We need a six-axis hollow-wrist arc welding robot for our catalogue, sold to small shops that weld tanks and frames. They can't find welders, and their own fitter has to install it. It comes on a pedestal with wire spool, feeder, torch and laser seam tracker; the controller and power source are separate. I'm planning on 1,500 a year.

It has to carry 10 kg at the flange and reach 1,455 mm from the base axis to the wrist centre. The work sits about 900 mm off the floor. The three big axes should do 150°/s and the base should turn at least 150° each way. The wire tip must come back to the same spot within 0.1 mm. Expect 300 N on the flange in a hard stop, and somebody leaning on the feeder or the spool with 250 N. The air-cooled torch runs at 350 A for half the time on 1.2 mm wire. Its mount takes six M4 on a 56 mm circle, and its 28 mm hose, with a 35 mm end, must pull through the arm without being cut. Spools are the usual 270 x 100 mm. There's spatter and grinding dust everywhere, and no welding current may find its way through the arm.

The foot must fit a 700 mm square of plain concrete. Everything together, full spool included, stays under 350 kg. It should cost us no more than €9,000 to build, without controller and power source. We're a machine shop with a foundry down the road: tooling for the whole robot is capped at €100,000, and two fitters build each one with hand tools and a 500 kg crane.

## Design

**What the wire tip asks of the arm**

1. **Load cases.** The flange lies 115 mm past the wrist centre. With the arm stretched out level, 10 kg acts 1.40 m from the shoulder: 98 N x 1.40 m = 137 N m. The arm's own weight is the larger share. I estimate 665 N m in all at J2, 217 at J3, 26 at J4 and 22 at J5, still to be tested.

2. **Link lengths.** The shoulder stands 170 mm out and 450 mm up, the lower arm is 615 mm, and the forearm runs 640 mm forward on a line 200 mm above the elbow. Reach is 170 + 615 + √(200² + 640²) = 1,455 mm. A 520 mm pedestal puts the shoulder at 970 mm, close to the work.

**Getting a hose through the joints**

3. **Raised forearm, feeder behind the elbow.** With the forearm on the elbow axis, the J3 motor and reducer, 265 mm long across the arm, would block the hose. Raised by 200 mm, the hose runs almost straight from feeder to wrist. A feeder on the turret would relieve J2, but the stiff hose would then have to loop round two more joints.

4. **Two tubes through J4.** The hose has an acetal liner of 50 mm bore to itself. The wrist's five cables, at most 4.8 mm thick, lie in the 6 mm gap between the liner and a second acetal tube, so the hose can't chafe them there.

5. **Hollow J1.** A motor on the base axis would be simpler, but the cables need that place. The motor stands 96 mm aside and drives a hollow reducer through 30:98 teeth: 36.75 x 98/30 = 120:1. The harness has 610 mm between clips in which to twist.

6. **One-sided lower arm.** A fork would hold the elbow from both sides, but needs a second bearing at each end. The cycloidal reducers carry tilting loads themselves, so one cored box beam does it. The harness loops round the outside of J2 and J3, where it can be changed.

**Torque, axis by axis**

7. **Drives.** Each rating is the lesser of what the motor and the gearing give.

| Axis | Drive | Needs, N m | Rated / peak, N m |
|---|---|---|---|
| J1 | 1.3 kW, 120:1 | 300 N x 1.57 m = 471, plus the arm's inertia | 790 / 2,000 |
| J2 | 1.3 kW, 121:1 | 665 | 780 / 1,900 |
| J3 | 1.2 kW, 121:1 | 217 | 380 / 1,000 |
| J4 | 400 W, 87.5:1 | 26 | 70 / 200 |
| J5 | 200 W, 100:1 | 22 | 28 / 57 |
| J6 | 200 W, 41.6:1 | set by the tool's offset | 11 / 20 |

   At J5, 28 N m / 98 N allows the payload's centre 285 mm from the axis, less the wrist's own share. At J6, 11 / 98 allows 112 mm off the flange axis. A 300 N stop governs both: it allows 57 / 300 = 190 mm at J5, again less the wrist's share, and 20 / 300 = 67 mm at J6. Every motor has a spring brake.

8. **Wrist motors in the forearm.** Driving J5 and J6 from the elbow needs concentric shafts and large hollow bevel gears. Two small motors in a bay above the hose, with a belt in each beam, use catalogue parts. The price is that their cables must pass J4.

9. **Cost decides J6.** A hollow unit like J4's is 156 mm across, and the wrist folds between beams 136 mm apart. A slim special would fit, but costs more than a bought bevel pair and one made spur pair. An eccentric sleeve sets the spur backlash. With 0.04 mm left at 40 mm radius, and the bevels' share, the flange has 4.2 arcminutes: ±0.06 mm at the wire, which stands about 100 mm off the axis.

**Where weight helps and where it hurts**

10. **Iron below, aluminium above.** Base and turret are ductile iron, for stiffness. J2 has only 115 N m to spare, which is 19 kg at the elbow, and iron weighs about 2.6 times as much as aluminium. So lower arm, elbow, forearm and wrist are A356, heat-treated to T6. Hard steel rings spread the carrier screws' load on the lower arm.

11. **Sand casting.** The links need cored hollows. Metal dies for this many large castings would press hard on the tooling cap; patterns and core boxes suit 1,500 a year.

12. **Pedestal.** A 250 x 8 mm square tube with eight ribs is welded between a 620 mm floor plate and a 390 mm top plate. J2's peak alone, over 520 mm between anchor rows, is 1,900 / 0.52 = 3.7 kN, shared by three M12 anchors.

13. **Stops.** Steel pins, 22 mm thick, end the travel of J1 to J3. At J1's peak the pin takes 2,000 / 0.14 = 14.3 kN on a 49 mm lever, about 670 MPa, so tempered 42CrMo4 is needed. In a full-speed crash it bends and is renewed.

**Keeping current, spatter and grease in their places**

14. **Current.** The welding lead is seven loose 10 mm² cores, which twist more easily than one thick one. 350 A at half time is 247 A rms, or 3.5 A/mm². An acetal plate and four phenolic bushes insulate the feeder; slit phenolic sleeves insulate torch and tracker.

15. **Sealing.** The main harness and the welding lead run mostly in closed sleeves outside the castings. The tracker's cable has one too: bare, its 1.1 m from forearm to sensor would lie in the spatter. Lip seals and O-rings keep the grease in. The forearm covers have gaskets.

**How the pieces are made**

- Links and covers: sand cast, then milled; draft on the walls, stock only on machined faces.
- Tubes, shafts, pins and sleeves: turned. Made gears are hobbed; the J6 ring gear is hobbed last, on its ground pilot, and not quenched afterwards.
- Sheet-metal plates and brackets: laser-cut, some bent. Pedestal plates: plasma-cut; column and ribs: sawn. Wrist plate and torch clamps: milled.
- Spool guard: vacuum formed from clear polycarbonate.
- Bought: motors, reducers, belts, bevels, bearings, seals, connectors and welding equipment.

**Assembly and service**

1. Anchor the pedestal. Join turret, J1 reducer, base and cable tube on the bench, and crane them on by M12 eyebolts, onto a dowel and a diamond pin.
2. Fit the J2 reducer, both large motors, the harness bracket and the lower arm.
3. Build the elbow aside, with J3 and J4 drives, and screw it on.
4. Fit the J4 cable tube, forearm and liner.
5. Build the wrist aside, set its backlash, and hang it between the beams on the J5 reducer and a trunnion; add motors and belts.
6. Mount the feeder, lay the harness, close the covers.
7. Add spool, torch and tracker.

For service, the connector plate comes off without disturbing the welding terminal, and a 6 mm pin or key finds each axis's zero again, at J6 through a gauge on the flange.

**Check against the brief**

- Reach: met, 1,455 mm at shoulder height and 1,454 mm at 900 mm.
- 10 kg: to be tested. Estimated torques at J2 to J5 are under the ratings, closest at J2 and J5.
- 300 N on the flange and 250 N on feeder and spool: to be tested. J5 sees 300 x 0.115 = 35 N m and up to 22 of weight: 57, all of its peak. Its maker's shock limit must cover that, or J5 needs a larger unit.
- 150°/s: to be tested under load. The motors' top speed allows 170 on J1 to J3, but lifting the stretched arm at 150 takes 665 N m x 2.62 rad/s = 1.7 kW, more than J2's rated 1.3 kW. From level to upright that lasts 0.6 s and asks 665 / 121 = 5.5 N m of the motor, about 7 with a fifth lost in the gear, against its peak of 21. Before release its short-time curve must show those 7 N m at 3,025 rpm; otherwise J2 needs a stronger motor, which would cost more and weigh on the turret.
- Base turn: met, 167° each way against 150°.
- 0.1 mm repeatability: to be tested. J6 is the least certain drive. Its play takes 0.06 mm either way; if the other axes' shares bring the sum past 0.1, it needs a gear without play.
- 350 A at half time: to be tested for heat.
- Torch mount: met, six M4 on 56 mm. Spool: met, 270 x 100 mm. Hose end, 35 mm: met; the narrowest bore is 42 mm, in the torch adaptor.
- No current through the arm: to be tested for insulation.
- Spatter and dust: missed at the torch hose, which runs bare. It needs a closed sleeve like the harness's where it lies open, which the model lacks; where that sleeve is held has to be worked out, and whether the hose still bends freely in it has to be tried. The rest is to be tested.
- Two fitters with hand tools: to be tested; stop pins and small bearings also need a press. The machine shop does that pressing before the parts reach the fitters, and first measures and chooses the bevel pinion's shim, which lies behind a bearing; both add shop time.
- Installation by the buyer's fitter: to be tried. He sets eight anchors and four foot bolts, and needs a crane for the arm.
- Foot: met, 620 mm square in 700. Its hold in plain concrete isn't shown: the anchors' rated load there must cover the worst stop, not J2's peak alone.
- Mass: estimated 315 kg (arm 170, pedestal 115, equipment 30), to be weighed. That is also within the crane's limit.
- €9,000 and the tooling cap: not costed; quotes for parts and patterns have to be added up before release. Catalogue drives, the J6 gear train and sand castings serve them.

Still open:

- The hose bends to about 75 mm radius at the ends of J5, and the tracker's cable tighter than is usual. Both are wearing parts. Some harness cables at J3 and J4 also flex slightly tighter than usual. The makers must confirm these radii, or J5's travel has to shrink and the loops grow.
- With J4 turned and J3 right down, a forearm cover meets the lower arm before the stop does. The controller must limit J3 there, or the cover be cut back.
- J1's stop has no buffer. It needs pads on the base's lug, which must then be narrower.
- The first forearm, belt cover and bay cover castings should be sectioned for shrinkage.

design.py (build123d, millimetres) builds the pieces and their assembly, and ends with product, the parts list, where each made piece names the folder of its shop programs. Its other words: bodies: what moves as one, the first standing still; joins: how the copies of a body hold; joints: a tree, each at 0 in the pose drawn; couples: gears, screws, belts and cables; cables: drawn only; order: each copy with the way it comes from, and how far; show: about six seconds of the product at work; stands: false if it is held, hung or bolted down; mounted: what a wall, door or bench holds; yearly: how many are made in a year; spec: the ratings, loads, sizes and flows of such a product; drives: what moves each axis; tools: tool points with their payload; unit: two parts of one bought reducer or screw; harnesses: wires and cables with their ends, holds and runs, cut to length. Part 1 of 5:

FILE: design.py
"""Six-axis hollow-wrist arc welding robot, 1,455 mm reach, 10 kg, on its pedestal with spool, feeder, torch and seam tracker."""

import math
from collections import namedtuple
from functools import cache

from build123d import *


# ---------------------------------------------------------------- axes
# Each link has its own frame: x forward, y to the robot's left, z up when all axes stand at zero.
PEDESTAL_H = 520
SHOULDER_OUT, SHOULDER_UP = 170, 450
ARM_L, ELBOW_UP, FOREARM_L, WRIST_L = 615, 200, 640, 115
POSE = {"J1": -102, "J2": -47, "J3": -14, "J4": 6, "J5": 94, "J6": 0}
LIMITS = {"J1": (-167, 167), "J2": (-90, 155), "J3": (-86, 169), "J4": (-190, 190), "J5": (-137, 134), "J6": (-210, 210)}

BASE = Pos(0, 0, PEDESTAL_H) * Rot(0, 0, -90)
TURRET = BASE * Rot(0, 0, POSE["J1"])
ARM = TURRET * Pos(SHOULDER_OUT, 0, SHOULDER_UP) * Rot(0, POSE["J2"], 0)
ELBOW = ARM * Pos(0, 0, ARM_L) * Rot(0, -POSE["J3"], 0)
FOREARM = ELBOW * Pos(0, 0, ELBOW_UP) * Rot(POSE["J4"], 0, 0)
WRIST = FOREARM * Pos(FOREARM_L, 0, 0) * Rot(0, POSE["J5"], 0)
FLANGE = WRIST * Pos(WRIST_L, 0, 0) * Rot(POSE["J6"], 0, 0)

# ---------------------------------------------------------------- shop sizes
STOCK = 3  # left on cast faces for machining
PLAY = 0.04  # taken off every pilot
CLOSE = 0.01  # taken off ground seats that slide
TIGHT, SNUG = 0.02, 0.008  # interference of the large and the small ball bearings: N7 seats, m5 journals
LEAD_IN = 0.6
EDGE_BREAK = 0.3  # round the milled faces of the links, where a hand meets them
FLAT = 0.6  # depth of the flat under a set screw
O_RING_ROOM = 1.5  # for a cord of 2
CLIP_FOOT = 10  # from a cable to the screw of its P-clip
DIAMOND_L, DIAMOND_HEAD, DIAMOND_PLAY = 20, 9, 0.03  # diamond pins: length, what stands out of a carrier, and play across the lands
DIAMOND_PRESS = 0.02  # their shanks are ground to p6, for a reamed hole
ZERO_PIN = 6  # a pin or key of this size passes from link to link when an axis stands at zero
STOP_D, BUFFER_D = 22, 32  # hard stops: the pin and its sleeve
STOP_SOCKET = {"J1": 50, "J2": 30, "J3": 30}  # the pins' depth in the castings
EYE_D, EYE_SEAT, EYE_THREAD = 12, 32, 22  # for eyebolts M12 to DIN 580, 340 kg each, which are screwed in for the crane only
SOCKET_FLANGE, SOCKET_SQUARE, SOCKET_WAY = (26, 4), 20, 19  # the tracker's M12 sockets: flange, screws, and a hole that passes the plug behind
DRILL_POINT = 140
PITCH = {3: 0.5, 4: 0.7, 5: 0.8, 6: 1, 8: 1.25, 10: 1.5, 12: 1.75, 16: 2}
CLEAR = {3: 3.4, 4: 4.5, 5: 5.5, 6: 6.6, 8: 9, 10: 11, 12: 13.5, 16: 18}
CAP_HEAD = {3: (5.5, 2.5), 4: (7, 3), 5: (8.5, 4), 6: (10, 5), 8: (13, 6), 10: (16, 8), 12: (18, 10), 16: (24, 14)}  # ISO 4762: head, key
ON_FLOOR = (Align.CENTER, Align.CENTER, Align.MIN)
WAYS = {"+X": (1, 0, 0), "-X": (-1, 0, 0), "+Y": (0, 1, 0), "-Y": (0, -1, 0), "+Z": (0, 0, 1), "-Z": (0, 0, -1)}
FLIP = Rot(180, 0, 0)


# ---------------------------------------------------------------- places
def on(way, x=0, y=0, z=0, turn=0):
    """A frame on a face that looks that way; its z points out of the metal."""
    return Plane((x, y, z), x_dir=WAYS["+Y" if way[1] == "X" else "+X"], z_dir=WAYS[way]).location * Rot(0, 0, turn)


def polar(r, angle, x=0, y=0):
    return x + r * math.cos(math.radians(angle)), y + r * math.sin(math.radians(angle))


def ring(at, circle, count, start=0, skip=()):
    return [at * Pos(*polar(circle / 2, start + 360 * k / count)) for k in range(count) if k not in skip]


def spots(at, points):
    return [at * Pos(x, y) for x, y in points]


def grid(at, w, h):
    return spots(at, sorted({(i * w / 2, j * h / 2) for i in (-1, 1) for j in (-1, 1)}))


def diagonal(at, w, h):
    return spots(at, [(-w / 2, -h / 2), (w / 2, h / 2)])


def lift(places, height):
    return [at * Pos(0, 0, height) for at in places] if isinstance(places, list) else places * Pos(0, 0, height)


def point(frame, x=0, y=0, z=0):
    return [round(v, 4) for v in (frame * Pos(x, y, z)).position]


def way(frame, x=0, y=0, z=1):
    return [round(v, 7) for v in ((frame * Pos(x, y, z)).position - frame.position).normalized()]


# ---------------------------------------------------------------- outlines
# An outline is a band drawn anticlockwise round circles (x, y, radius); a negative radius is a hollow.
def arcs_of(circles):
    """Each circle with the angle at which the band meets it and the angle through which it lies on it."""
    normals = [math.degrees(math.atan2(b[1] - a[1], b[0] - a[0]) - math.acos((a[2] - b[2]) / math.dist(a[:2], b[:2])))
               for a, b in zip(circles, circles[1:] + circles[:1])]
    return [(x, y, r, normals[k - 1], (normals[k] - normals[k - 1]) % (360 if r >= 0 else -360)) for k, (x, y, r) in enumerate(circles)]


def outline(circles):
    arcs = [[polar(r, start + sweep * t, x, y) for t in (0, 0.5, 1)] for x, y, r, start, sweep in arcs_of(circles)]
    with BuildSketch() as sketch:
        with BuildLine():
            for arc, following in zip(arcs, arcs[1:] + arcs[:1]):
                if arc[0] != arc[2]:
                    ThreePointArc(*arc)
                Line(arc[2], following[0])
        make_face()
    return sketch.sketch.face()


def corners(*points):
    """The circles of a polygon with rounded corners (x, y, radius)."""
    if sum(a[0] * b[1] - a[1] * b[0] for a, b in zip(points, points[1:] + points[:1])) < 0:
        points = points[::-1]
    circles = []
    for before, (x, y, *r), after in zip(points[-1:] + points[:-1], points, points[1:] + points[:1]):
        a, b = (Vector(x, y) - Vector(*before[:2])).normalized(), (Vector(*after[:2]) - Vector(x, y)).normalized()
        radius = math.copysign(r[0], a.cross(b).Z) if r else 0
        centre = Vector(x, y) + Vector(-a.Y - b.Y, a.X + b.X) * (radius / (1 + a.dot(b)))
        circles.append((centre.X, centre.Y, radius))
    return circles


def oblong(x0, x1, y0, y1, r=0):
    return [(x0 + r, y0 + r, r), (x1 - r, y0 + r, r), (x1 - r, y1 - r, r), (x0 + r, y1 - r, r)]


def centred(w, h, r=0, x=0, y=0):
    return oblong(x - w / 2, x + w / 2, y - h / 2, y + h / 2, r)


def octagon(size, cut, r=0):
    a, b = size / 2, size / 2 - cut
    return corners((a, -b, r), (a, b, r), (b, a, r), (-b, a, r), (-a, b, r), (-a, -b, r), (-b, -a, r), (b, -a, r))


def inset(circles, by):
    return [(x, y, r - by) for x, y, r in circles]


def flipped(circles):
    """The same outline, seen from its other side."""
    return [(x, -y, r) for x, y, r in circles[::-1]]


# ---------------------------------------------------------------- plain bodies
def slab(circles, z0, z1, draft=0, top=0, bottom=0):
    """An outline extruded from z0 to z1, with draft and with edge radii at its top and bottom."""
    with BuildPart() as body:
        if draft:
            loft([Pos(0, 0, z0) * outline(circles), Pos(0, 0, z1) * outline(inset(circles, (z1 - z0) * math.tan(math.radians(draft))))], ruled=True)
        else:
            extrude(Pos(0, 0, z0) * outline(circles), amount=z1 - z0, dir=(0, 0, 1))
        for radius, end in ((top, -1), (bottom, 0)):
            if radius:
                fillet(body.faces().sort_by(Axis.Z)[end].edges(), radius)
    return body.part


def turned(*profile):
    """A half section (radius, z, corner radius) revolved about z."""
    with BuildPart() as body:
        revolve(Plane.XZ * outline(corners(*profile)), axis=Axis.Z)
    return body.part


def rod(d, z0, z1, bore=0):
    return turned((bore / 2, z0), (d / 2, z0), (d / 2, z1), (bore / 2, z1))


def boss(d, z0, z1, draft=3):
    """A cast boss, d across at its top."""
    return turned((0, z0), (d / 2 + abs(z1 - z0) * math.tan(math.radians(draft)), z0), (d / 2, z1), (0, z1))


def hollow(circles, depth):
    """A shallow cast hollow with sloping, blended sides, to be taken from a face; the outline is its floor."""
    return slab(circles, -depth, 5, draft=-45, bottom=4)


def hexagon(flats, z0, z1):
    return slab([(*polar(flats / math.sqrt(3), 60 * k), 0) for k in range(6)], z0, z1)


def lofted(sections):
    """A smooth body through outlines, each given with its frame."""
    with BuildPart() as body:
        loft([at * outline(circles) for at, circles in sections])
    return body.part


def blend(body, radius):
    """Joins a body to the casting that is being built, with a fillet all round where they meet."""
    add(body)
    fillet(edges(Select.NEW), radius)


# ---------------------------------------------------------------- machined features
# A piece lists what is cut from its casting or blank; its programs are written from the same list.
Facing = namedtuple("Facing", "name at w h stock", defaults=[STOCK])  # at: the middle of the finished face
Pocket = namedtuple("Pocket", "name at circles depth")  # at and places: the mouth
Bored = namedtuple("Bored", "name places d depth core fit", defaults=[0, False])  # core: the hole that is there; a fit has a lead-in
LeadIn = namedtuple("LeadIn", "name places d depth")  # at the mouth of a seat that is reamed, or finished from its far side
Drilled = namedtuple("Drilled", "name places d depth ream", defaults=[False])
Tapped = namedtuple("Tapped", "name places d depth pitch", defaults=[None])


def tap_drill(hole):
    """Pitch, drill size and drilled depth of a tapped hole."""
    pitch = hole.pitch or PITCH[hole.d]
    return pitch, round(hole.d - pitch + 0.01, 1), hole.depth + 2.5 * pitch


def plain_drill(hole):
    """Drill size and drilled depth of a plain or reamed hole."""
    return hole.d - hole.ream * (0.25 if hole.d > 13 else 0.2), hole.depth + hole.ream


def drill_tip(d):
    return d / 2 / math.tan(math.radians(DRILL_POINT / 2))


def machine(features):
    """Cuts the features from the part that is being built."""
    for cut in features:
        if isinstance(cut, Facing):
            tools = [cut.at * slab(centred(cut.w, cut.h), 0, cut.stock + 1)]
        elif isinstance(cut, Pocket):
            tools = [cut.at * slab(cut.circles, -cut.depth, 0.5)]
        else:
            r = cut.d / 2
            if isinstance(cut, Tapped):
                _, core, deep = tap_drill(cut)
                side = [(0, -deep - drill_tip(core)), (core / 2, -deep), (core / 2, -cut.depth), (r, -cut.depth), (r, 0.5)]
            elif isinstance(cut, Drilled):
                core, deep = plain_drill(cut)
                side = [(0, -deep - drill_tip(core)), (core / 2, -deep), *([(core / 2, -cut.depth), (r, -cut.depth)] if cut.ream else []), (r, 0.5)]
            elif isinstance(cut, LeadIn):
                side = [(0, -LEAD_IN - 1), (r - 1, -LEAD_IN - 1), (r + LEAD_IN + 0.5, 0.5)]
            else:
                side = [(0, -cut.depth), (r, -cut.depth), *([(r, -LEAD_IN), (r + LEAD_IN + 0.5, 0.5)] if cut.fit else [(r, 0.5)])]
            tool = turned(*side, (0, 0.5))
            tools = [at * tool for at in cut.places]
        add(tools, mode=Mode.SUBTRACT, clean=False)


def machined_casting(skin, rooms, cuts=()):
    with BuildPart() as casting:
        add(skin)
        for room in rooms:
            add(room, mode=Mode.SUBTRACT)
        machine(cuts)
    return casting.part


def grease_port(places, wall):
    """M10 x 1 port for a DIN 908 plug, on a spot face"""
    return [Bored("plug seats", lift(places, 4), 17, 4), Tapped("grease ports", places, 10, 10, 1), Drilled("grease ways", places, 9, wall)]


def zero_hole(at, depth):
    return Drilled("zero pin hole", [at], ZERO_PIN, depth, True)


def zero_keyway(at):
    return Pocket("zero keyway", lift(at, STOCK), centred(30, ZERO_PIN, 2.5), STOCK + 3)


def zero_pad(at, x0, x1):
    return at * slab(oblong(x0, x1, -10, 10, 3), -4, STOCK, draft=5)


def stop_sockets(axis, places):
    name, depth = f"{axis} stop sockets", STOP_SOCKET[axis]
    return [Drilled(name, places, STOP_D, depth, True), LeadIn(name, places, STOP_D, depth)]


def eye_threads(places):
    return [Bored("eyebolt seats", lift(places, STOCK), EYE_SEAT + 4, STOCK), Tapped("eyebolt threads", places, EYE_D, EYE_THREAD)]


def socket_screws(at):
    return grid(at, SOCKET_SQUARE, SOCKET_SQUARE)


def socket_seat(at):
    return [Bored("tracker socket seat", [lift(at, 4)], 40, 4), Drilled("tracker socket way", [at], SOCKET_WAY, 20),
            Tapped("tracker socket screws", socket_screws(at), 3, 8)]


# ---------------------------------------------------------------- bought drives
Servo = namedtuple("Servo", "name frame pilot pilot_h circle screw flange stator brake length cap shaft shaft_l key grams plugs")  # plugs: threads of the sealed sockets
SERVO_1500 = Servo("AC servo motor 130 frame, 200 V 1.3 kW, 8.3 N m at 1500 rpm, 21 peak, to 3500 rpm", 130, 110, 5, 145, 8, 12, 105, 145, 176, 88,
                   22, 42, 6, 7800, (23, 17))
SERVO_1000 = Servo("AC servo motor 110 frame, 200 V 1.2 kW, 4 N m at 3000 rpm, 12 peak, to 3500 rpm", 110, 95, 5, 130, 8, 12, 82, 116, 143, 82, 19,
                   42, 6, 4800, (23, 17))
SERVO_400 = Servo("AC servo motor 60 frame, 200 V 400 W, 1.27 N m at 3000 rpm, 3.8 peak, to 6000 rpm", 60, 50, 3, 70, 4, 6, 68, 108, 135, 58, 14, 31,
                  5, 1700, (12, 12))
SERVO_200 = Servo("AC servo motor 60 frame, 200 V 200 W, 0.64 N m at 3000 rpm, 1.9 peak, to 6000 rpm", 60, 50, 3, 70, 4, 6, 48, 84, 108, 52, 11, 30,
                  0, 1250, ())

# z runs from the output face toward the motor; flange: diameter, from, to; bolts: circle, count, thread, first angle, left out; grams: case, output, input
Reducer = namedtuple("Reducer", "name output body flange length case_bolts output_bolts bore grams")
J1_REDUCER = Reducer("hollow cycloidal reducer 100C, 36.75 to 1, 980 N m", 170, 199, (250, 28, 52), 72, (226, 16, 10, 11.25, (0, 15)),
                     (136, 12, 10, 15, ()), 66, (8400, 9300, 800))
J2_REDUCER = Reducer("cycloidal reducer size 80, 121 to 1, 784 N m", 140, 160, (190, 28, 48), 70, (175, 16, 8, 11.25, ()), (112, 12, 10, 15, ()), 40,
                     (2750, 6250, 300))
J3_REDUCER = Reducer("cycloidal reducer size 42, 121 to 1, 412 N m", 112, 130, (156, 20, 38), 65, (143, 16, 6, 11.25, ()), (90, 12, 8, 15, ()), 34,
                     (1800, 3950, 250))
J4_REDUCER = Reducer("strain wave reducer, large-bore unit for welding arms, bore 70, 50 to 1, 76 N m", 104, 130, (156, 14, 28), 52,
                     (144, 12, 5, 15, ()), (84, 18, 5, 0, (0, 3, 4, 5, 6, 9, 13, 14)), 70, (2450, 750, 400))
J5_REDUCER = Reducer("strain wave reducer, flat unit 20, 100 to 1, 28 N m", 62, 74, (95, 10, 18), 21, (85, 8, 4, 22.5, ()), (48, 8, 5, 0, (0, 4)), 12,
                     (500, 204, 24))


def bolts(at, pattern):
    circle, count, _, start, skip = pattern
    return ring(at, circle, count, start, skip)


def carrier_dowel(at, r):
    """The diamond pin that clocks a cycloidal reducer's carrier: between two screws, and of their size; x points away from the pilot."""
    return at * Pos(r.output_bolts[0] / 2, 0)


def motor_bolts(at, servo):
    return ring(at, servo.circle, 4, 45)


def clip_screw(at, d):
    """Where the screw of a P-clip meets the face under it; the cable runs along y through the origin of at."""
    return at * Pos(d / 2 + CLIP_FOOT, 0, -d / 2 - 3)


# ================================================================ pedestal
PLATE_T, TOP_T = 20, 19.5  # the top plate is ground flat after welding
PLATE_BREAK = 0.5  # ground off both edges of each plate's rim
FLOOR_PLATE, TOP_PLATE = centred(620, 620, 20), centred(390, 390, 12)
COLUMN_W, COLUMN_WALL, COLUMN_R, COLUMN_H = 250, 8, 16, PEDESTAL_H - PLATE_T - TOP_T
RIB_W, RIB_T, RIB_APART = 20, 10, 110
ANCHORS = [Pos(x, y, PLATE_T) for x in (-260, 0, 260) for y in (-260, 0, 260) if x or y]
FLOOR_PLATE_CUTS = [Drilled("anchor holes", ANCHORS, 14, PLATE_T + 1)]
FOOT_SQUARE, FOOT_DOWELS, FOOT_DOWEL_D, FOOT_DOWEL_DEPTH = 280, [(100, 156), (-100, -156)], 12, 15
FOOT_DOWEL_L, FOOT_PIN_PLAY = 30, 0.1  # the second is a diamond pin, so that any base goes on any pedestal
TOP_PLATE_VENT = 100
TOP_PLATE_CUTS = [Tapped("robot bolts", grid(Pos(0, 0, TOP_T), FOOT_SQUARE, FOOT_SQUARE), 16, TOP_T + 4),
                  Drilled("spare holes", grid(Pos(0, 0, TOP_T), 364, 300), 11, TOP_T + 1),
                  Drilled("dowels", spots(Pos(0, 0, TOP_T - PEDESTAL_H) * BASE, FOOT_DOWELS), FOOT_DOWEL_D, TOP_T + 2, True)]


def make_floor_plate():
    with BuildPart() as plate:
        extrude(outline(FLOOR_PLATE), amount=PLATE_T)
        chamfer(plate.edges().filter_by(Plane.XY), PLATE_BREAK)
        machine(FLOOR_PLATE_CUTS)
    return plate.part


def make_column():
    with BuildPart() as column:
        with BuildSketch():
            RectangleRounded(COLUMN_W, COLUMN_W, COLUMN_R)
            RectangleRounded(COLUMN_W - 2 * COLUMN_WALL, COLUMN_W - 2 * COLUMN_WALL, COLUMN_R - COLUMN_WALL, mode=Mode.SUBTRACT)
        extrude(amount=COLUMN_H)
    return column.part


def make_column_rib():
    with BuildPart() as rib:
        Box(RIB_W, RIB_T, COLUMN_H, align=ON_FLOOR)
    return rib.part


def make_top_plate():
    with BuildPart() as plate:
        extrude(outline(TOP_PLATE), amount=TOP_T)
        chamfer(plate.edges().filter_by(Plane.XY), PLATE_BREAK)
        Hole(TOP_PLATE_VENT / 2)
        machine(TOP_PLATE_CUTS)
    return plate.part


# ================================================================ base
FOOT_W, FOOT_T = 340, 22
DRUM_R, DRUM_BORE, DRUM_H = 162, 154, 148
BOX_END, BOX_W, BOX_H, BOX_FLOOR = -315, 280, 138, 8
DECK_UNDER, DECK_SEAT = 64, 80  # the deck that carries the J1 reducer
J1_SEAT = Pos(0, 0, DECK_SEAT)
TUBE_D, TUBE_BORE = 60, 56
TUBE_SCREWS = ring(on("-Z", z=DECK_UNDER), 88, 4, 45)
FOOT_BOLTS = grid(Pos(0, 0, FOOT_T - 4), FOOT_SQUARE, FOOT_SQUARE)
PANEL = on("-X", BOX_END, 0, BOX_H / 2, turn=180)  # x to the robot's right, y up
PANEL_SCREWS = [(x, y) for x in (-124, 124) for y in (-50, 0, 50)]
BASE_BUNDLE, ARM_BUNDLE, WRIST_BUNDLE, WELD_CABLE = 23, 18, 11, 21  # what the P-clips grip
CLIP_PAD = 14
BASE_CLIP = on("+Z", -180, -10, CLIP_PAD + BASE_BUNDLE / 2 + 3, turn=-90)
BASE_WELD_CLIP = on("+Z", -210, 26, CLIP_PAD + WELD_CABLE / 2 + 3, turn=90)
BASE_CLIP_SCREWS = [clip_screw(BASE_CLIP, BASE_BUNDLE), clip_screw(BASE_WELD_CLIP, WELD_CABLE)]
TRACKER_OUTLET = on("+Y", -190, 118, 106)
WELD_TERMINAL = on("+Y", -286, BOX_W / 2 - 2, 44)  # in the wall, so that the connector plate comes off without it
DRIVER_HOLES = [Pos(at.position.X, at.position.Y, BOX_H - 4) for at in BASE_CLIP_SCREWS]  # plugged
J1_DRAIN, DRAIN_R = on("+Y", 0, DRUM_R - 1, 72), 36  # the grease leaves under the reducer
J1_ZERO_R, J1_LUG_TOP = 186, 112
BASE_EYE = Pos(-288, 40, BOX_H - 2)  # by which base and turret are turned over
BASE_TOOLING = Drilled("tooling holes", ring(Pos(0, 0, DECK_SEAT - 1), 250, 4, 45), 6.6, 14)  # hold it on the fixture, then drain the well
BASE_CUTS = [
    Facing("mounting face", on("-Z", -72), 500, 360),
    Bored("deck underside", [on("-Z", z=DECK_UNDER - STOCK)], 160, STOCK, 52),
    Bored("tube O-ring recess", [on("-Z", z=DECK_UNDER)], TUBE_D + 5.4, O_RING_ROOM, 52),
    Drilled("carrier screws", bolts(on("-Z", z=DECK_UNDER), J1_REDUCER.output_bolts), CLEAR[10], 24),
    Tapped("tube screws", TUBE_SCREWS, 5, 10),
    Tapped("clip screws", [lift(at, -CLIP_PAD) * FLIP for at in BASE_CLIP_SCREWS], 6, CLIP_PAD + 2),
    Facing("drum rim", Pos(-18, 0, DRUM_H), 366, 330),
    zero_hole(Pos(-J1_ZERO_R, 0, DRUM_H), 12),
    Bored("carrier seat", [lift(J1_SEAT, 3)], J1_REDUCER.output, 3, 52, True),
    Bored("carrier O-ring recess", [J1_SEAT], 84, O_RING_ROOM, 52),
    Drilled("carrier dowel", [carrier_dowel(J1_SEAT, J1_REDUCER)], 10, 10, True),
    Drilled("grease drain", [Pos(0, DRAIN_R, DECK_SEAT - O_RING_ROOM)], 6, 6),
    Bored("cable tube seat", [lift(J1_SEAT, -O_RING_ROOM)], TUBE_D, 15, 52, True),
    Bored("bolt seats", lift(FOOT_BOLTS, 4), 28, 4),
    Drilled("foot bolts", grid(on("-Z"), FOOT_SQUARE, FOOT_SQUARE), CLEAR[16], FOOT_T + 1),
    Drilled("foot dowels", [at * FLIP for at in spots(Pos(), FOOT_DOWELS)], FOOT_DOWEL_D, FOOT_T + 1, True),
    Tapped("earth strap", [Pos(-200, -137, FOOT_T - 4)], 6, 10),
    Bored("plug seats", lift([*DRIVER_HOLES, J1_DRAIN], 3), 22, 3),
    Tapped("plugs", [*DRIVER_HOLES, J1_DRAIN], 14, 12, 1.5),
    Drilled("drain way", [J1_DRAIN], 11, DRUM_R - DRAIN_R),
    Bored("welding terminal seat", [lift(WELD_TERMINAL, 3)], 38, 3),
    Tapped("welding terminal", [WELD_TERMINAL], 24, 31, 1.5),
    Facing("connector face", PANEL, 310, 150),
    Tapped("connector plate screws", spots(PANEL, PANEL_SCREWS), 5, 11),
    *socket_seat(TRACKER_OUTLET),
    *eye_threads([BASE_EYE]),
]


@cache
def base_skin():
    with BuildPart() as skin:
        add(turned((0, -STOCK), (174.5, -STOCK), (173.5, FOOT_T - 1), (DRUM_R + 2.2, FOOT_T + 5, 18), (DRUM_R, DRUM_H + STOCK), (0, DRUM_H + STOCK)))
        add(slab(centred(FOOT_W, FOOT_W, 16), -STOCK, FOOT_T, draft=2, top=3))
        add(slab(oblong(-280, -60, -121, 121, 14), -STOCK, BOX_H - 3, draft=1, top=8))  # neck of the connector box
        blend(slab(oblong(BOX_END - STOCK, -262, -BOX_W / 2, BOX_W / 2, 10), -STOCK, BOX_H, draft=1, top=4), 8)
        add(slab(corners((-300, -136, 8), (-150, -156, 8), (-150, 156, 8), (-300, 136, 8)), -STOCK, FOOT_T - 4, draft=2, top=3))
        add(slab(centred(90, FOOT_W + 10, 4), -STOCK, 12, draft=2, top=2))  # pads on the foot's sides
        add(slab(centred(44, 20, 4, TRACKER_OUTLET.position.X, 113), 0, 128, draft=1, top=2))  # pad of the tracker's socket
        add(Pos(-J1_ZERO_R, 0) * boss(20, BOX_H - 5, DRUM_H + STOCK))
    return skin.part


@cache
def base_rooms():
    """The cable room under the deck with the connector box, and the well of the reducer"""
    drain_rib = slab(oblong(-13, 13, 88, 175, 4), 60, 84, top=3, bottom=3)
    with BuildPart() as under:
        add(on("+X") * slab(oblong(-111, 111, BOX_FLOOR, BOX_H - 11, 10), BOX_END - 30, -90))
        add(rod(2 * DRUM_R, DECK_UNDER + 2, DRUM_H), mode=Mode.SUBTRACT)
        add(turned((0, -30), (DRUM_BORE + 1, -30), (DRUM_BORE + 2, -STOCK), (DRUM_BORE + 1, DECK_UNDER + 4, 8), (96, DECK_UNDER + 4, 8),
                   (84, DECK_UNDER - STOCK), (0, DECK_UNDER - STOCK)))
        add([slab(corners((-196, -46, 8), (-164, -46, 8), (-164, 58, 8), (-224, 58, 8), (-224, 10, 8), (-196, 10, 8)), 0, CLIP_PAD, top=3), drain_rib,
             BASE_EYE * boss(24, 0, -32)], mode=Mode.SUBTRACT)
    with BuildPart() as well:
        add(turned((0, DECK_UNDER - STOCK), (26, DECK_UNDER - STOCK), (26, DECK_SEAT + 3), (93, DECK_SEAT + 3), (98, DECK_SEAT - 1),
                   (DRUM_BORE, DECK_SEAT - 1, 8), (DRUM_BORE, DRUM_H + STOCK), (DRUM_BORE - 2, DRUM_H + 30), (0, DRUM_H + 30)))
        add([slab(oblong(-165, -128, -17, 17, 3), 70, J1_LUG_TOP), drain_rib], mode=Mode.SUBTRACT)  # the J1 stop lug meets the tip of the pin
    return under.part, well.part


def make_base():
    return machined_casting(base_skin(), base_rooms(), [BASE_TOOLING, *BASE_CUTS])


# ================================================================ turret
TRAY_UNDER, TRAY_WALL, DECK_TOP = DRUM_H + 2, 8, 190
# height, then the circles of the nose, of a flank and of a rear corner
TRAY_ROWS = [(TRAY_UNDER - STOCK, (6, 164), (2, 6, 164), (-5, 4, 164)), (220, (52, 140), (8, 9, 174), (-50, 50, 130)),
             (295, (96, 125), (15, 11, 175), (-80, 80, 104)), (380, (156, 108), (35, 11, 175), (-88, 88, 97)),
             (465, (204, 86), (50, 11, 175), (-90, 90, 95))]
TRAY_RIM = corners((-260, 281), (100, 286, 330), (246, 378, 160), (268, 428, 8), (320, 428), (320, 480), (-260, 480))  # what lies above the rim, from the side
TRAY_DIP = corners((-260, 186), (20, 186, 80), (150, 300), (-260, 330))  # and from behind: the wall is low on the right
ARM_SWEEP = corners((20, 600), (20, 186), (200, 186), (230, 145), (400, 145), (400, 600))  # room for the lower arm
SHOULDER_R, SHOULDER_FACE, J2_MOTOR_Y, CARRIER_Y = 112, -48, 15, -84
GEAR_MODULE, J1_TEETH = 1.5, (30, 98)
J1_MOTOR_ANGLE, J1_MOTOR_Z = 75, 200
J1_CASE = J1_SEAT * Rot(0, 0, J1_MOTOR_ANGLE)
J1_MOTOR = Rot(0, 0, J1_MOTOR_ANGLE) * Pos(GEAR_MODULE * sum(J1_TEETH) / 2, 0, J1_MOTOR_Z)
SKIRT_Z, GEAR_ROOM_Z = DECK_SEAT + J1_REDUCER.flange[2], 178
J2_LINE = on("+Y", SHOULDER_OUT, 0, SHOULDER_UP)
J2_OUTPUT = lift(J2_LINE, CARRIER_Y)
J2_MOTOR = on("+Y", SHOULDER_OUT, J2_MOTOR_Y, SHOULDER_UP, turn=180)
J2_MOUTH = on("-Y", SHOULDER_OUT, SHOULDER_FACE, SHOULDER_UP)
J2_SEAT = lift(J2_OUTPUT, J2_REDUCER.flange[2]) * FLIP
J1_STOP, J1_STOP_BOSS = on("-Z", 140, 0, TRAY_UNDER), (50, 64)  # the boss closes all round the pin: diameter, height
J2_STOPS = spots(on("-Y", y=SHOULDER_FACE), [(64, 341), (118, 307)])
J1_ZERO = on("-Z", -J1_ZERO_R, 0, TRAY_UNDER + 1)
J2_ZERO_R, J2_ZERO_ANGLE = 124, 103
UPRIGHT, UPRIGHT_LEFT, UPRIGHT_WALL = corners((52, 155), (270, 155), (270, 400), (170, 450), (62, 440), (52, 340, 60)), 5, 10  # a closed box under the shoulder
UPRIGHT_CORE_HOLE = on("-Y", 120, 0, 236)
J2_STOP_PAD = [*((at.position.X, at.position.Z, 22) for at in J2_STOPS), (130, 380, 22)]
SPOOL_PAD = on("+Y", -28, 193, 226)
SPOOL_PAD_SCREWS = grid(SPOOL_PAD, 94, 52)
BRIDGE_X, BRIDGE_FOOT, BRIDGE_TOP, BRIDGE_T = -92, DECK_TOP + 2, 418, 4  # the bracket that carries the harness
BRIDGE_SCREWS = grid(Pos(BRIDGE_X + 22, 0, BRIDGE_FOOT), 0, 112)
CLIP_SPACER = 25
BRIDGE_CLIP = on("-Z", BRIDGE_X - 32, -12, BRIDGE_TOP - BRIDGE_T - CLIP_SPACER - BASE_BUNDLE / 2 - 3, turn=90)
BRIDGE_WELD_CLIP = on("-Z", BRIDGE_X - 32, 24, BRIDGE_TOP - BRIDGE_T - CLIP_SPACER - WELD_CABLE / 2 - 3, turn=-90)
SHELF_Z, SHELF_CLIP_X = 290, -34  # the bracket's shelf, where the loop round J2 begins
SHELF_CLIP = on("+Z", SHELF_CLIP_X, -152, SHELF_Z + ARM_BUNDLE / 2 + 3, turn=90)
SHELF_WELD_CLIP = on("+Z", SHELF_CLIP_X, -188, SHELF_Z + WELD_CABLE / 2 + 3, turn=-90)
J1_PLUG = Pos(0, -62, DECK_TOP - 1)
J2_PLUG = Pos(SHOULDER_OUT + 32, -8, SHOULDER_UP + SHOULDER_R - 6)
# Three slings lift the folded arm, or base and turret alone, level
SHOULDER_EYE, TRAY_EYES = Pos(SHOULDER_OUT, -8, SHOULDER_UP + SHOULDER_R - 2), grid(Pos(-126, 0, DECK_TOP), 0, 160)
TURRET_CUTS = [
    Facing("skirt", on("-Z", z=SKIRT_Z), 260, 260),
    Bored("J1 case seat", [on("-Z", z=SKIRT_Z)], J1_REDUCER.body, 22, 193, True),
    Bored("gear room", [on("-Z", z=SKIRT_Z + 22)], 156, GEAR_ROOM_Z - SKIRT_Z - 22, 54),
    Bored("seal seat", [on("-Z", z=GEAR_ROOM_Z)], 80, 8, 54, True),
    Bored("tube passage", [on("-Z", z=GEAR_ROOM_Z + 8)], TUBE_D + 3, 9, 54),
    Tapped("J1 case screws", [at * FLIP for at in bolts(lift(J1_CASE, J1_REDUCER.flange[2]), J1_REDUCER.case_bolts)], 10, 19),
    Bored("J1 stop seat", [lift(J1_STOP, 3)], STOP_D + 4, 3),
    *stop_sockets("J1", [J1_STOP]),
    *stop_sockets("J2", J2_STOPS),
    *eye_threads(TRAY_EYES),
    *eye_threads([SHOULDER_EYE]),
    zero_hole(J1_ZERO, 15),
    Pocket("J1 motor land", lift(J1_MOTOR, STOCK), octagon(126, 26, 11), STOCK),
    Bored("J1 motor pilot", [J1_MOTOR], SERVO_1500.pilot, 6, 48, True),
    Bored("pinion room", [lift(J1_MOTOR, -6)], 54, 42, 48),
    Bored("J1 motor bosses", motor_bolts(lift(J1_MOTOR, STOCK), SERVO_1500), 13, STOCK),
    Pocket("bracket pad", Pos(0, 0, BRIDGE_FOOT + STOCK), oblong(BRIDGE_X - 10, BRIDGE_X + 38, -82, 82, 11), STOCK),
    Tapped("bracket screws", BRIDGE_SCREWS, 8, 14),
    *grease_port([J1_PLUG], 14),
    *grease_port([J2_PLUG], 54),
    Facing("shoulder face", J2_MOUTH * Pos(0, -26), 256, 288),
    Bored("J2 flange room", [J2_MOUTH], J2_REDUCER.flange[0] + 3, 12, 154),
    Bored("J2 case seat", [J2_SEAT], J2_REDUCER.body, 24, 140, True),
    Tapped("J2 case screws", bolts(J2_SEAT, J2_REDUCER.case_bolts), 8, 17),
    zero_hole(J2_MOUTH * Pos(*polar(J2_ZERO_R, J2_ZERO_ANGLE), -1), 21),
    Pocket("J2 motor pad", lift(J2_MOTOR, 11), octagon(136, 12, 11), 11),
    Bored("J2 motor pilot", [J2_LINE * FLIP], SERVO_1500.pilot, J2_MOTOR_Y + 1, 104, True),
    LeadIn("J2 motor pilot", [J2_MOTOR], SERVO_1500.pilot, J2_MOTOR_Y),
    Tapped("J1 motor screws", motor_bolts(J1_MOTOR, SERVO_1500), 8, 15),
    Tapped("J2 motor screws", motor_bolts(J2_MOTOR, SERVO_1500), 8, 15),
    Tapped("spare hole in the rim", [Pos(-65, 178, 284)], 5, 10),
    Facing("spool pad", SPOOL_PAD, 150, 110),
    Tapped("spool bracket screws", SPOOL_PAD_SCREWS, 8, 13),
]


def tray_body(wall=0):
    sections = []
    for z, nose, flank, rear in TRAY_ROWS:
        sections.append((Pos(0, 0, z), inset([(nose[0], 0, nose[1]), flank, rear, *flipped([flank, rear])], wall * (0.25 + z / 210))))  # thicker toward the rim
    return lofted(sections)


def stop_boss():
    d, height = J1_STOP_BOSS
    return J1_STOP * turned((0, -4), (d / 2 + 2, -4), (d / 2, -height, 8), (0, -height))


@cache
def turret_skin():
    side, shoulder = on("-Y"), J2_LINE
    with BuildPart() as room:
        add(tray_body(TRAY_WALL))
        split(bisect_by=Plane.XY.offset(TRAY_UNDER + 9))
    with BuildPart() as turret:
        add(tray_body())
        split(bisect_by=Plane.XY.offset(TRAY_UNDER))
        add(room.part, mode=Mode.SUBTRACT)
        add(side * slab(TRAY_RIM, -250, 250), mode=Mode.SUBTRACT)
        add(on("+X") * slab(TRAY_DIP, -250, 40), mode=Mode.SUBTRACT)
        add(side * slab(ARM_SWEEP, -SHOULDER_FACE - 2, 250), mode=Mode.SUBTRACT)
        blend(turned((0, SKIRT_Z - STOCK), (125, SKIRT_Z - STOCK), (126, 164, 10), (102, DECK_TOP, 10), (0, DECK_TOP)), 6)  # gear case
        with BuildPart(mode=Mode.ADD):
            add(side * slab(UPRIGHT, -UPRIGHT_LEFT, -SHOULDER_FACE - 1, bottom=8))
            add([stop_boss(), *(at * slab([(x, 0, EYE_SEAT / 2) for x in (16, -50)], TRAY_UNDER + 4 - DECK_TOP, 2) for at in TRAY_EYES)])
            add(tray_body(TRAY_WALL / 2), mode=Mode.INTERSECT)
        add(side * slab(J2_STOP_PAD, 9, -SHOULDER_FACE + STOCK, bottom=5))
        add(shoulder * turned((0, SHOULDER_FACE - STOCK), (SHOULDER_R + 1, SHOULDER_FACE - STOCK), (SHOULDER_R, 6, 10), (90, 12, 10), (0, 12)))
        add(shoulder * slab(octagon(156, 18, 18), 4, J2_MOTOR_Y + 10, draft=6, top=4))  # collar round the motor
        add(J2_PLUG * boss(22, -8, 2))
        add(J2_MOUTH * Rot(0, 0, J2_ZERO_ANGLE) * slab(centred(30, 24, 6, J2_ZERO_R - 6), -21, -1, bottom=3))  # J2 zero lug
        add(J1_ZERO * slab([(0, 0, 10), (22, 0, 16)], -14, 0, bottom=3))
        add(J1_MOTOR * slab(octagon(128, 14, 12), -14, -1))
        add([J1_MOTOR * slab(octagon(124, 26, 11), -2, STOCK), *(at * rod(12, -2, STOCK) for at in motor_bolts(J1_MOTOR, SERVO_1500))])
        add(J1_MOTOR * slab(corners((0, -62, 8), (62, -62, 22), (62, 62, 22), (0, 62, 8)), -45, -10))
        add(slab(oblong(BRIDGE_X - 2, BRIDGE_X + 35, -70, 70, 10), 165, BRIDGE_FOOT + STOCK))
        with BuildPart(mode=Mode.ADD):
            add(SPOOL_PAD * slab(centred(144, 104, 8), -50, STOCK))
            add(tray_body(TRAY_WALL / 2), mode=Mode.SUBTRACT)
    return turret.part


def turret_rooms():
    with BuildPart() as upright:
        add(on("-Y") * slab(corners((62, DECK_TOP + 1, 10), (166, DECK_TOP + 1, 10), (220, 336, 10), (62, 336, 10)), UPRIGHT_WALL - UPRIGHT_LEFT,
                            -SHOULDER_FACE - 1 - UPRIGHT_WALL, top=5, bottom=5))
        add([on("-Y") * slab(J2_STOP_PAD, 9, 60, bottom=5), stop_boss()], mode=Mode.SUBTRACT)
        add(UPRIGHT_CORE_HOLE * rod(36, -30, 70))
    return [turned((0, 105), (96.5, 105), (96.5, SKIRT_Z + 23), (75, SKIRT_Z + 23), (75, GEAR_ROOM_Z - STOCK), (27, GEAR_ROOM_Z - STOCK), (27, 210),
                   (0, 210))
            + J1_MOTOR * rod(48, -49, 10),
            J2_LINE * turned((0, -70), (77, -70), (77, -15), (70, -15), (70, -11), (60, 0), (52, 0), (52, 45), (0, 45)), upright.part]


def make_turret():
    return machined_casting(turret_skin(), turret_rooms(), TURRET_CUTS)


# ================================================================ cast covers
# outline, height, edge radius, screws, height of the screw seats, mouths for cables (frame, width, height)
Cover = namedtuple("Cover", "circles height edge screws seat mouths", defaults=[()])
COVER_WALL, COVER_STOCK = 4, 2


def cover_skin(cover):
    return slab(cover.circles, -COVER_STOCK, cover.height, draft=3, top=cover.edge)


def cover_mouth(width, height):
    return corners((-width / 2 - 2, -8), (width / 2 + 2, -8), (width / 2, height, 12), (-width / 2, height, 12))


def cover_casting(cover):
    with BuildPart() as room:
        add(slab(inset(cover.circles, COVER_WALL - 0.1), -COVER_STOCK - 2, cover.height - COVER_WALL, draft=3, top=cover.edge - COVER_WALL))
        add([at * boss(12, cover.height, -COVER_STOCK - 3, 2) for at in spots(Pos(), cover.screws)], mode=Mode.SUBTRACT)
    with BuildPart() as shell:
        add(cover_skin(cover))
        add(room.part, mode=Mode.SUBTRACT)
        for at, width, height in cover.mouths:
            add(at * slab(cover_mouth(width, height), -16, 16), mode=Mode.SUBTRACT)
    return shell.part


def cover_cuts(cover):
    return [Bored("screw seats", spots(Pos(0, 0, cover.height), cover.screws), 8, cover.height - cover.seat),
            Drilled("screw holes", spots(Pos(0, 0, cover.seat), cover.screws), CLEAR[4], cover.seat + 1)]


def machined_cover(casting, cover, more=()):
    with BuildPart() as shell:
        add(casting)
        split(bisect_by=Plane.XY)  # the joint face is milled
        machine([*cover_cuts(cover), *more])
    return shell.part


# ================================================================ lower arm
ARM_INNER, ARM_PARTING, ARM_OUTER, ARM_WALL = -62, -88, -130, 8
ARM_ROWS = [(0, -110, 110), (85, -93, 93), (170, -85, 78), (260, -84, 68), (350, -84, 62), (440, -83, 61), (530, -84, 68), (ARM_L, -86, 84)]  # z, back, front
HUBS = [(0, 115, -50, J2_REDUCER), (ARM_L, 91, -60, J3_REDUCER)]  # z, radius, inner face, reducer
HUB_WEB = -104  # under the heads of the carrier screws
ARM_FACE = on("-Y", -8, ARM_OUTER - 2, 320, turn=90)  # the cover's seat, x up the arm
ARM_COVER = Cover(centred(290, 88, 24), 42, 14, [(x, y) for x in (-105, 0, 105) for y in (-36, 36)], 12,
                  [(on("+X", x), 40, 35) for x in (-142, 142)])
ARM_WINDOWS = [centred(76, 46, 20, x) for x in (-48, 48)]
ARM_CLIPS = [ARM_FACE * on("+Z", x, 0, ARM_BUNDLE / 2 + 3, turn=90) for x in (-120, 120)]
ARM_WELD_CLIPS = [on("+Z", x, -4, ARM_COVER.height + WELD_CABLE / 2 + 3, turn=90) for x in (-80, 80)]  # on the cover
ARM_COVER_CUTS = [Tapped("clip screws", [clip_screw(at, WELD_CABLE) for at in ARM_WELD_CLIPS], 6, 14)]
ARM_EARTH = ARM_FACE * Pos(0, -21)
ARM_PLUGS = [on("-Y", 0, HUB_WEB, z) for z, *_ in HUBS]
SCREW_RING_T = 4  # hard rings spread the carrier screws' load over the aluminium
ARM_TOOLING = Drilled("tooling holes", [at for z, apart in ((0, 172), (ARM_L, 140)) for at in grid(on("-Y", 0, ARM_OUTER, z), apart, 0)], 6.6, 52)  # then drain the hubs
STOP_RADIUS = 108  # of the J3 lug and its stops
ARM_CUTS = [Facing("cover seat", ARM_FACE, 310, 110), Tapped("cover screws", spots(ARM_FACE, ARM_COVER.screws), 4, 14),
            Tapped("clip screws", [clip_screw(at, ARM_BUNDLE) for at in ARM_CLIPS], 6, 13), Tapped("earth screw", [ARM_EARTH], 5, 13)]
for z, radius, inner, reducer in HUBS:
    ARM_CUTS += [Bored("screw seat", [on("-Y", 0, HUB_WEB - STOCK, z)], reducer.output_bolts[0] + 22, STOCK),
                 Drilled("carrier screws", bolts(on("-Y", 0, HUB_WEB, z), reducer.output_bolts), CLEAR[reducer.output_bolts[2]], 25),
                 Bored("carrier seat", [on("+Y", 0, CARRIER_Y + 3, z)], reducer.output, 3, 0, True),
                 Bored("O-ring recess", [on("+Y", 0, CARRIER_Y, z)], 64, O_RING_ROOM),
                 Drilled("carrier dowel", [carrier_dowel(on("+Y", 0, CARRIER_Y, z), reducer)], reducer.output_bolts[2], 10, True)]
ARM_ZERO_LUG, ARM_STOP_LUG = on("+Y", y=-52, turn=-J2_ZERO_ANGLE) * Pos(J2_ZERO_R, 0), on("+Y", 0, -44, ARM_L - STOP_RADIUS)
ARM_CUTS += [Tapped("grease ports", ARM_PLUGS, 10, 25, 1), zero_hole(ARM_ZERO_LUG, 10), zero_hole(ARM_STOP_LUG, 10)]


def arm_beam(wall=0, rows=ARM_ROWS):
    return lofted([(Pos(0, 0, z), inset(corners((back + 4, ARM_OUTER + 1, 14), (front - 4, ARM_OUTER + 1, 14), (front, ARM_PARTING + 6, 12),
                                                (front - 34, ARM_INNER, 40),
                                                (back + 24, ARM_INNER, 24), (back, ARM_PARTING + 5, 12)), wall)) for z, back, front in rows])


@cache
def lower_arm_skin():
    with BuildPart() as arm:
        add(arm_beam())
        for z, radius, inner, reducer in HUBS:
            hub, room, seat = on("+Y", z=z), reducer.flange[0] / 2 + 3, reducer.output_bolts[0] / 2 + 13
            blend(hub * turned((0, ARM_OUTER), (radius - 2, ARM_OUTER, 12), (radius, ARM_PARTING), (radius - 1, inner, 3), (0, inner)), 10)
            add(hub * turned((0, CARRIER_Y + 3), (room, CARRIER_Y + 3, 6), (room + 1.5, -40), (0, -40)), mode=Mode.SUBTRACT)
            add(hub * turned((0, HUB_WEB - STOCK), (seat, HUB_WEB - STOCK), (seat + 6, ARM_OUTER - 5), (0, ARM_OUTER - 5)), mode=Mode.SUBTRACT)
        blend(ARM_FACE * slab(inset(ARM_COVER.circles, -3), -8, STOCK, draft=5), 3)
        blend(ARM_STOP_LUG * slab(centred(44, 28, 6), -26, 0, draft=3, top=2), 4)
        add(ARM_ZERO_LUG * slab(centred(30, 28, 6, -2), -18, 0, draft=5, top=3))
    return arm.part


@cache
def lower_arm_room():
    with BuildPart() as room:
        add(arm_beam(ARM_WALL))
        for z, radius, *_ in HUBS:
            add(on("+Y", z=z) * rod(2 * radius - 4, -150, 0), mode=Mode.SUBTRACT)
        for window in ARM_WINDOWS:
            add(ARM_FACE * slab(window, -20, 30, draft=2))
    return room.part


def make_lower_arm():
    return machined_casting(lower_arm_skin(), [lower_arm_room()], [ARM_TOOLING, *ARM_CUTS])


def arm_cover_casting():
    with BuildPart() as cover:
        add(cover_casting(ARM_COVER))
        add([clip_screw(at, WELD_CABLE) * boss(14, -2, -11) for at in ARM_WELD_CLIPS])
    return cover.part


def make_arm_cover():
    return machined_cover(arm_cover_casting(), ARM_COVER, ARM_COVER_CUTS)


# ================================================================ toothed belts
Belt = namedtuple("Belt", "pitch teeth driver driven")
J4_BELT, J5_BELT, J6_BELT = Belt(5, 83, 32, 56), Belt(3, 223, 30, 30), Belt(3, 202, 22, 80)
BELT_W = 9


def belt_radii(belt):
    return [teeth * belt.pitch / math.tau for teeth in (belt.driver, belt.driven)]


def belt_centres(belt):
    r1, r2 = belt_radii(belt)
    free = belt.pitch * belt.teeth - math.pi * (r1 + r2)
    return (free + math.sqrt(free ** 2 - 8 * (r2 - r1) ** 2)) / 4


MOTOR_PLATE_T, MOTOR_PLATE_EARS = 4, [(-40, 0), (40, 0)]  # slotted, to tension the belt
MOTOR_PLATE = [(42, 0, 7), (25, 25, 6), (-25, 25, 6), (-42, 0, 7), (-25, -25, 6), (25, -25, 6)]
MOTOR_WINDOW = centred(66, 63, 6)


def motor_plate_seat(at, stock, wall):
    return [Pocket("motor plate seat", lift(at, stock), inset(MOTOR_PLATE, -2), stock), Pocket("motor window", at, MOTOR_WINDOW, wall + 1),
            Tapped("motor plate screws", spots(at, MOTOR_PLATE_EARS), 5, 14)]


# ================================================================ elbow
ELBOW_R, ELBOW_FACE, NECK_RIGHT, NECK_LEFT, J3_MOTOR_Y = 89, -58, -42, 48, 38
NECK = corners((44, -90, 30), (126, 18, 200), (240, 122, 30), (240, 205, 30), (96, 205, 30), (84, 104, 40), (-30, 80, 30))
BARREL_R, J4_FACE, BELT_CASE_FACE, BELT_CASE_FLOOR = 87, 246, 14, 36
J3_OUTPUT = on("+Y", y=CARRIER_Y)
J3_MOTOR = on("+Y", y=J3_MOTOR_Y, turn=-90)

J3_SEAT = lift(J3_OUTPUT, J3_REDUCER.flange[2]) * FLIP
J4_LINE = on("+X", z=ELBOW_UP)
J4_OUTPUT = lift(J4_LINE, J4_FACE) * Rot(0, 180, 0)
J4_SEAT = lift(J4_LINE, J4_FACE - J4_REDUCER.flange[2])
J4_SPAN = belt_centres(J4_BELT)
BELT_CASE_TURN = -18
BELT_CASE = on("-X", BELT_CASE_FACE, 0, ELBOW_UP, turn=BELT_CASE_TURN)  # x toward the motor
J4_PLATE = BELT_CASE * Pos(J4_SPAN, 0, BELT_CASE_FACE - BELT_CASE_FLOOR)
BELT_COVER = Cover([(0, 0, 57), (J4_SPAN + 5, 0, 53)], 16, 9, [(44, 48), (44, -48), (J4_SPAN + 5, 46), (J4_SPAN + 5, -46)], 8)
BELT_COVER_POST = 40
# Two acetal tubes turn with the forearm. The torch hose has the liner to itself; the wrist's five cables lie side by side in the gap between
# liner and cable tube, which they enter by a notch in the guide on the belt cover and leave by one in the liner's collar
LINER_D, LINER_BORE, J4_TUBE_D, J4_TUBE_BORE, J4_TUBE_COLLAR = 53, 50, 68, 65, (74, 4)
CABLE_GAP_R, NOTCH_R, COLLAR_NOTCH, GUIDE_NOTCH = (LINER_D + J4_TUBE_BORE) / 4, 3.3, 72, 48  # the notches: degrees to each side
J4_BEARING = (75, 95, 10)
GUIDE_SEAT, GUIDE_D, GUIDE_T = Pos(0, 0, BELT_COVER.height + 2) * Rot(0, 0, -90 - BELT_CASE_TURN), 90, 6  # x toward the notch, which is on top
GUIDE_SCREWS = ring(Pos(), 80, 4, skip=[0])
WRIST_CLIP = on("+Z", 88, -4, BELT_COVER_POST + WRIST_BUNDLE / 2 + 3, turn=-66)  # on the belt cover; it points at the guide's notch
BELT_COVER_CUTS = [Bored("guide seat", [lift(GUIDE_SEAT, COVER_STOCK)], GUIDE_D + 4, COVER_STOCK),
                   Bored("cable tube bearing", [GUIDE_SEAT], J4_TUBE_D + 0.6, 8, 0, True), Tapped("guide screws", [GUIDE_SEAT * at for at in GUIDE_SCREWS], 4, 8),
                   Tapped("clip screw", [clip_screw(WRIST_CLIP, WRIST_BUNDLE)], 6, 12)]
CABLE_BOX = on("-Y", 170, -136, 128, turn=38)  # x along the harness as it comes in
CABLE_BOX_SIDE = [(0, 0, 52), (-64, 5, 31)]
BOX_TAIL = CABLE_BOX * Pos(*CABLE_BOX_SIDE[1][:2]) * Rot(0, 0, 230) * on("-Y")  # x toward the lower arm, with J3 folded right down
BOX_RELIEF = corners((23, 10), (23, -60, 10), (35, -72), (35, 10))  # a flat that clears the arm while the J3 stop gives
PASSAGE = [((-8, 0, 20), 84, 62), ((-8, 1, -45), 84, 60), ((-38, 4, -95), 92, 50), ((-42, 2, -110), 100, 49), ((-72, -2, -140), 70, 46),
           ((-94, -7, -175), 48, 45), ((-95, -7, -205), 46, 45)]
NECK_WALL, NECK_HOLLOW = 12, [(x, z, 14) for x, z in ((114, 84), (152, 78), (184, 106), (162, 129), (114, 129))]  # cored with the passage
CABLE_COVER = Cover([(0, 0, 52), (-14, 0, 40)], 46, 18, [(43, 0), (0, 43), (0, -43)], 22, [(on("+X", -46), 52, 34)])
ELBOW_CLIP = CABLE_BOX * on("+Z", -68, 10, ARM_BUNDLE / 2 + 3, turn=90)
TIE_MOUNT = CABLE_BOX * Pos(-61, -13)
GLAND = on("+Y", 100, NECK_LEFT, 64)
GLAND_D, GLAND_BORE, GLAND_T = 68, 44, 6
GLAND_HOLES = {"harness": (Pos(0, -11.5, GLAND_T), ARM_BUNDLE), "welding": (Pos(0, 10, GLAND_T), WELD_CABLE)}  # in its rubber insert
GLAND_SCREWS = ring(Pos(), 57, 4)
FEEDER_PAD = on("-X", -94, -2, 42)
FEEDER_PAD_SCREWS = grid(FEEDER_PAD, 44, 32)
J3_STOPS = [on("-Y", y=NECK_RIGHT) * Pos(*polar(STOP_RADIUS, -90 - limit - math.copysign(22, limit))) for limit in LIMITS["J3"]]
J3_PLUG = on("-X", -ELBOW_R + 2, 2, -8)
USER_PADS = [Pos(x, 14, ELBOW_UP + top) for x, top in ((208, 104), (120, 92))]  # for the user's equipment
ELBOW_EYE = lift(USER_PADS[1], -2)  # lifts the elbow on to the lower arm
J4_ZERO = on("+Y", J4_FACE - 4, BARREL_R)  # across the seam
ELBOW_CUTS = [
    Facing("cable box rim", CABLE_BOX * Pos(-18, 0), 160, 120),
    Tapped("cable cover screws", spots(CABLE_BOX, CABLE_COVER.screws), 4, 10),
    Tapped("clip screw", [clip_screw(ELBOW_CLIP, ARM_BUNDLE)], 6, 12),
    Tapped("tie mount screw", [TIE_MOUNT], 4, 9),
    Bored("J3 flange room", [on("-Y", y=ELBOW_FACE)], J3_REDUCER.flange[0] + 2, 12, 124),
    Bored("J3 case seat", [J3_SEAT], J3_REDUCER.body, 29, 110, True),
    Tapped("J3 case screws", bolts(J3_SEAT, J3_REDUCER.case_bolts), 6, 14),
    Bored("stop seats", lift(J3_STOPS, 2), BUFFER_D + 3, 2),
    *stop_sockets("J3", J3_STOPS),
    *eye_threads([ELBOW_EYE]),
    zero_hole(on("-Y", 0, NECK_RIGHT + 2, -STOP_RADIUS), 29),
    zero_keyway(Pos(0, 0, ELBOW_UP) * J4_ZERO),
    Pocket("J3 motor pad", lift(J3_MOTOR, 12), octagon(116, 10, 11), 12),
    Bored("J3 motor pilot", [on("-Y", y=15)], SERVO_1000.pilot, 24, 89, True),
    LeadIn("J3 motor pilot", [J3_MOTOR], SERVO_1000.pilot, 22),
    Tapped("J3 motor screws", motor_bolts(J3_MOTOR, SERVO_1000), 8, 15),
    Bored("gland seat", [lift(GLAND, STOCK)], GLAND_D + 8, STOCK, 40),
    Tapped("gland screws", [GLAND * at for at in GLAND_SCREWS], 4, 10),
    Facing("barrel rim", lift(J4_LINE, J4_FACE - 4), 184, 184),
    Bored("J4 flange room", [lift(J4_LINE, J4_FACE - 4)], J4_REDUCER.flange[0] + 2, J4_REDUCER.flange[2] - 4, 124),
    Bored("J4 unit seat", [J4_SEAT], J4_REDUCER.body, 26, 102, True),
    Tapped("J4 unit screws", bolts(J4_SEAT, J4_REDUCER.case_bolts), 5, 13),
    Facing("feeder pad", FEEDER_PAD, 90, 76),
    Tapped("feeder bracket screws", FEEDER_PAD_SCREWS, 8, 14),
    *grease_port([J3_PLUG], 36),
    Facing("belt case rim", BELT_CASE * Pos(45, 0), 220, 116),
    Tapped("belt cover screws", spots(BELT_CASE, BELT_COVER.screws), 4, 10),
    Bored("shaft bearing seat", [on("-X", BELT_CASE_FLOOR - 2, 0, ELBOW_UP)], J4_BEARING[1] - TIGHT, 12, 89, True),
    *motor_plate_seat(J4_PLATE, 2, 12),
]


@cache
def elbow_skin():
    side = on("-Y")
    with BuildPart() as elbow:
        add(on("+Y") * turned((0, ELBOW_FACE), (ELBOW_R - 1, ELBOW_FACE, 2), (ELBOW_R, 0), (ELBOW_R - 2, NECK_LEFT + 1, 12), (0, NECK_LEFT + 1)))
        blend(side * slab(NECK, -NECK_LEFT, -NECK_RIGHT - 1, top=14, bottom=24), 10)
        blend(J4_LINE * turned((0, 30), (52, 30), (54, 176, 6), (BARREL_R - 1, 178, 14), (BARREL_R, J4_FACE - 4 + STOCK), (0, J4_FACE - 4 + STOCK)), 6)
        blend(BELT_CASE * slab(BELT_COVER.circles, -34, STOCK, bottom=6), 10)
        add(CABLE_BOX * slab(CABLE_BOX_SIDE, -110, STOCK))
        add(BOX_TAIL * slab(BOX_RELIEF, -35, 35), mode=Mode.SUBTRACT)
        blend(FEEDER_PAD * slab(centred(74, 60, 10), -60, STOCK), 4)
        add(GLAND * boss(GLAND_D + 2, -26, STOCK))
        for at in J3_STOPS:
            add(side * slab([(at.position.X, at.position.Z, 22), (0, 0, 60)], 3, -NECK_RIGHT - 0.5, bottom=4))
            add(at * boss(BUFFER_D, -4, 2))
        blend(side * Rot(0, 0, -90) * slab(oblong(80, 118, -16, 16, 5), 12, -NECK_RIGHT - 2, top=3, bottom=3), 6)  # J3 zero lug
        add(zero_pad(Pos(0, 0, ELBOW_UP) * J4_ZERO, -18, STOCK - 0.5))
        for x, y, top in (at.position for at in USER_PADS):
            blend(slab(centred(44, 70, 12, x, y), ELBOW_UP + 20, top, draft=3, top=5), 8)
    return elbow.part


@cache
def elbow_rooms():
    """The bores of J3 and J4, the belt's room, and the harness's passage through the hollow neck"""
    with BuildPart() as belt_room:
        add(BELT_CASE * slab(inset(BELT_COVER.circles, 6), BELT_CASE_FACE - BELT_CASE_FLOOR + 2, 24, bottom=3))
        add([at * rod(12, -30, 30) for at in spots(BELT_CASE, BELT_COVER.screws)], mode=Mode.SUBTRACT)
        add(J4_LINE * turned((0, 20), (44.5, 20), (44.5, 56), (46, 60), (46, 182), (51, 187), (51, 195), (62, 195), (62, 265), (0, 265)))
    with BuildPart() as passage:
        loft([CABLE_BOX * Pos(*middle) * outline(centred(length, width, 22)) for middle, length, width in PASSAGE], ruled=True)
        add(on("-Y") * slab(NECK_HOLLOW, NECK_WALL - NECK_LEFT, -NECK_RIGHT - 1 - NECK_WALL, top=6, bottom=NECK_WALL))
    return [on("+Y") * turned((0, -80), (62, -80), (62, -20), (55, -20), (55, 16, 8), (44.5, 16), (44.5, 70), (0, 70)), belt_room.part, passage.part]


def make_elbow_housing():
    return machined_casting(elbow_skin(), elbow_rooms(), ELBOW_CUTS)


def belt_cover_bosses():
    return [clip_screw(WRIST_CLIP, WRIST_BUNDLE) * boss(16, BELT_COVER.height - BELT_COVER_POST - 2, 0), GUIDE_SEAT * boss(GUIDE_D + 1, -4, COVER_STOCK)]


def belt_cover_casting():
    with BuildPart() as cover:
        add(cover_casting(BELT_COVER))
        add(belt_cover_bosses())
    return cover.part


def make_belt_cover():
    return machined_cover(belt_cover_casting(), BELT_COVER, BELT_COVER_CUTS)


def make_cable_cover():
    return machined_cover(cover_casting(CABLE_COVER), CABLE_COVER)


# ================================================================ forearm
BEAM = [(270, 32, 20), (420, -237, -250), (FOREARM_L, 0, 60), (385, -480, 602), (270, 91, 20)]  # from the right side
BEAM_INNER, BEAM_SEAT, BEAM_FACE = 68, 76, 88
GASKET_T, GASKET_SET = 1, 0.8  # free, and squeezed
ROOT_ROWS = [(262, -86, 86, 85.5), (290, -70, 90, 76), (330, -36, 95, 54), (385, -4, 100, 32), (440, 16, 100, 20)]  # x, bottom, top, corner
ROOT_FACE, TUNNEL_TOP, MOTOR_BAY_END, WRIST_MOTOR_Z = 266, 33, 468, 70
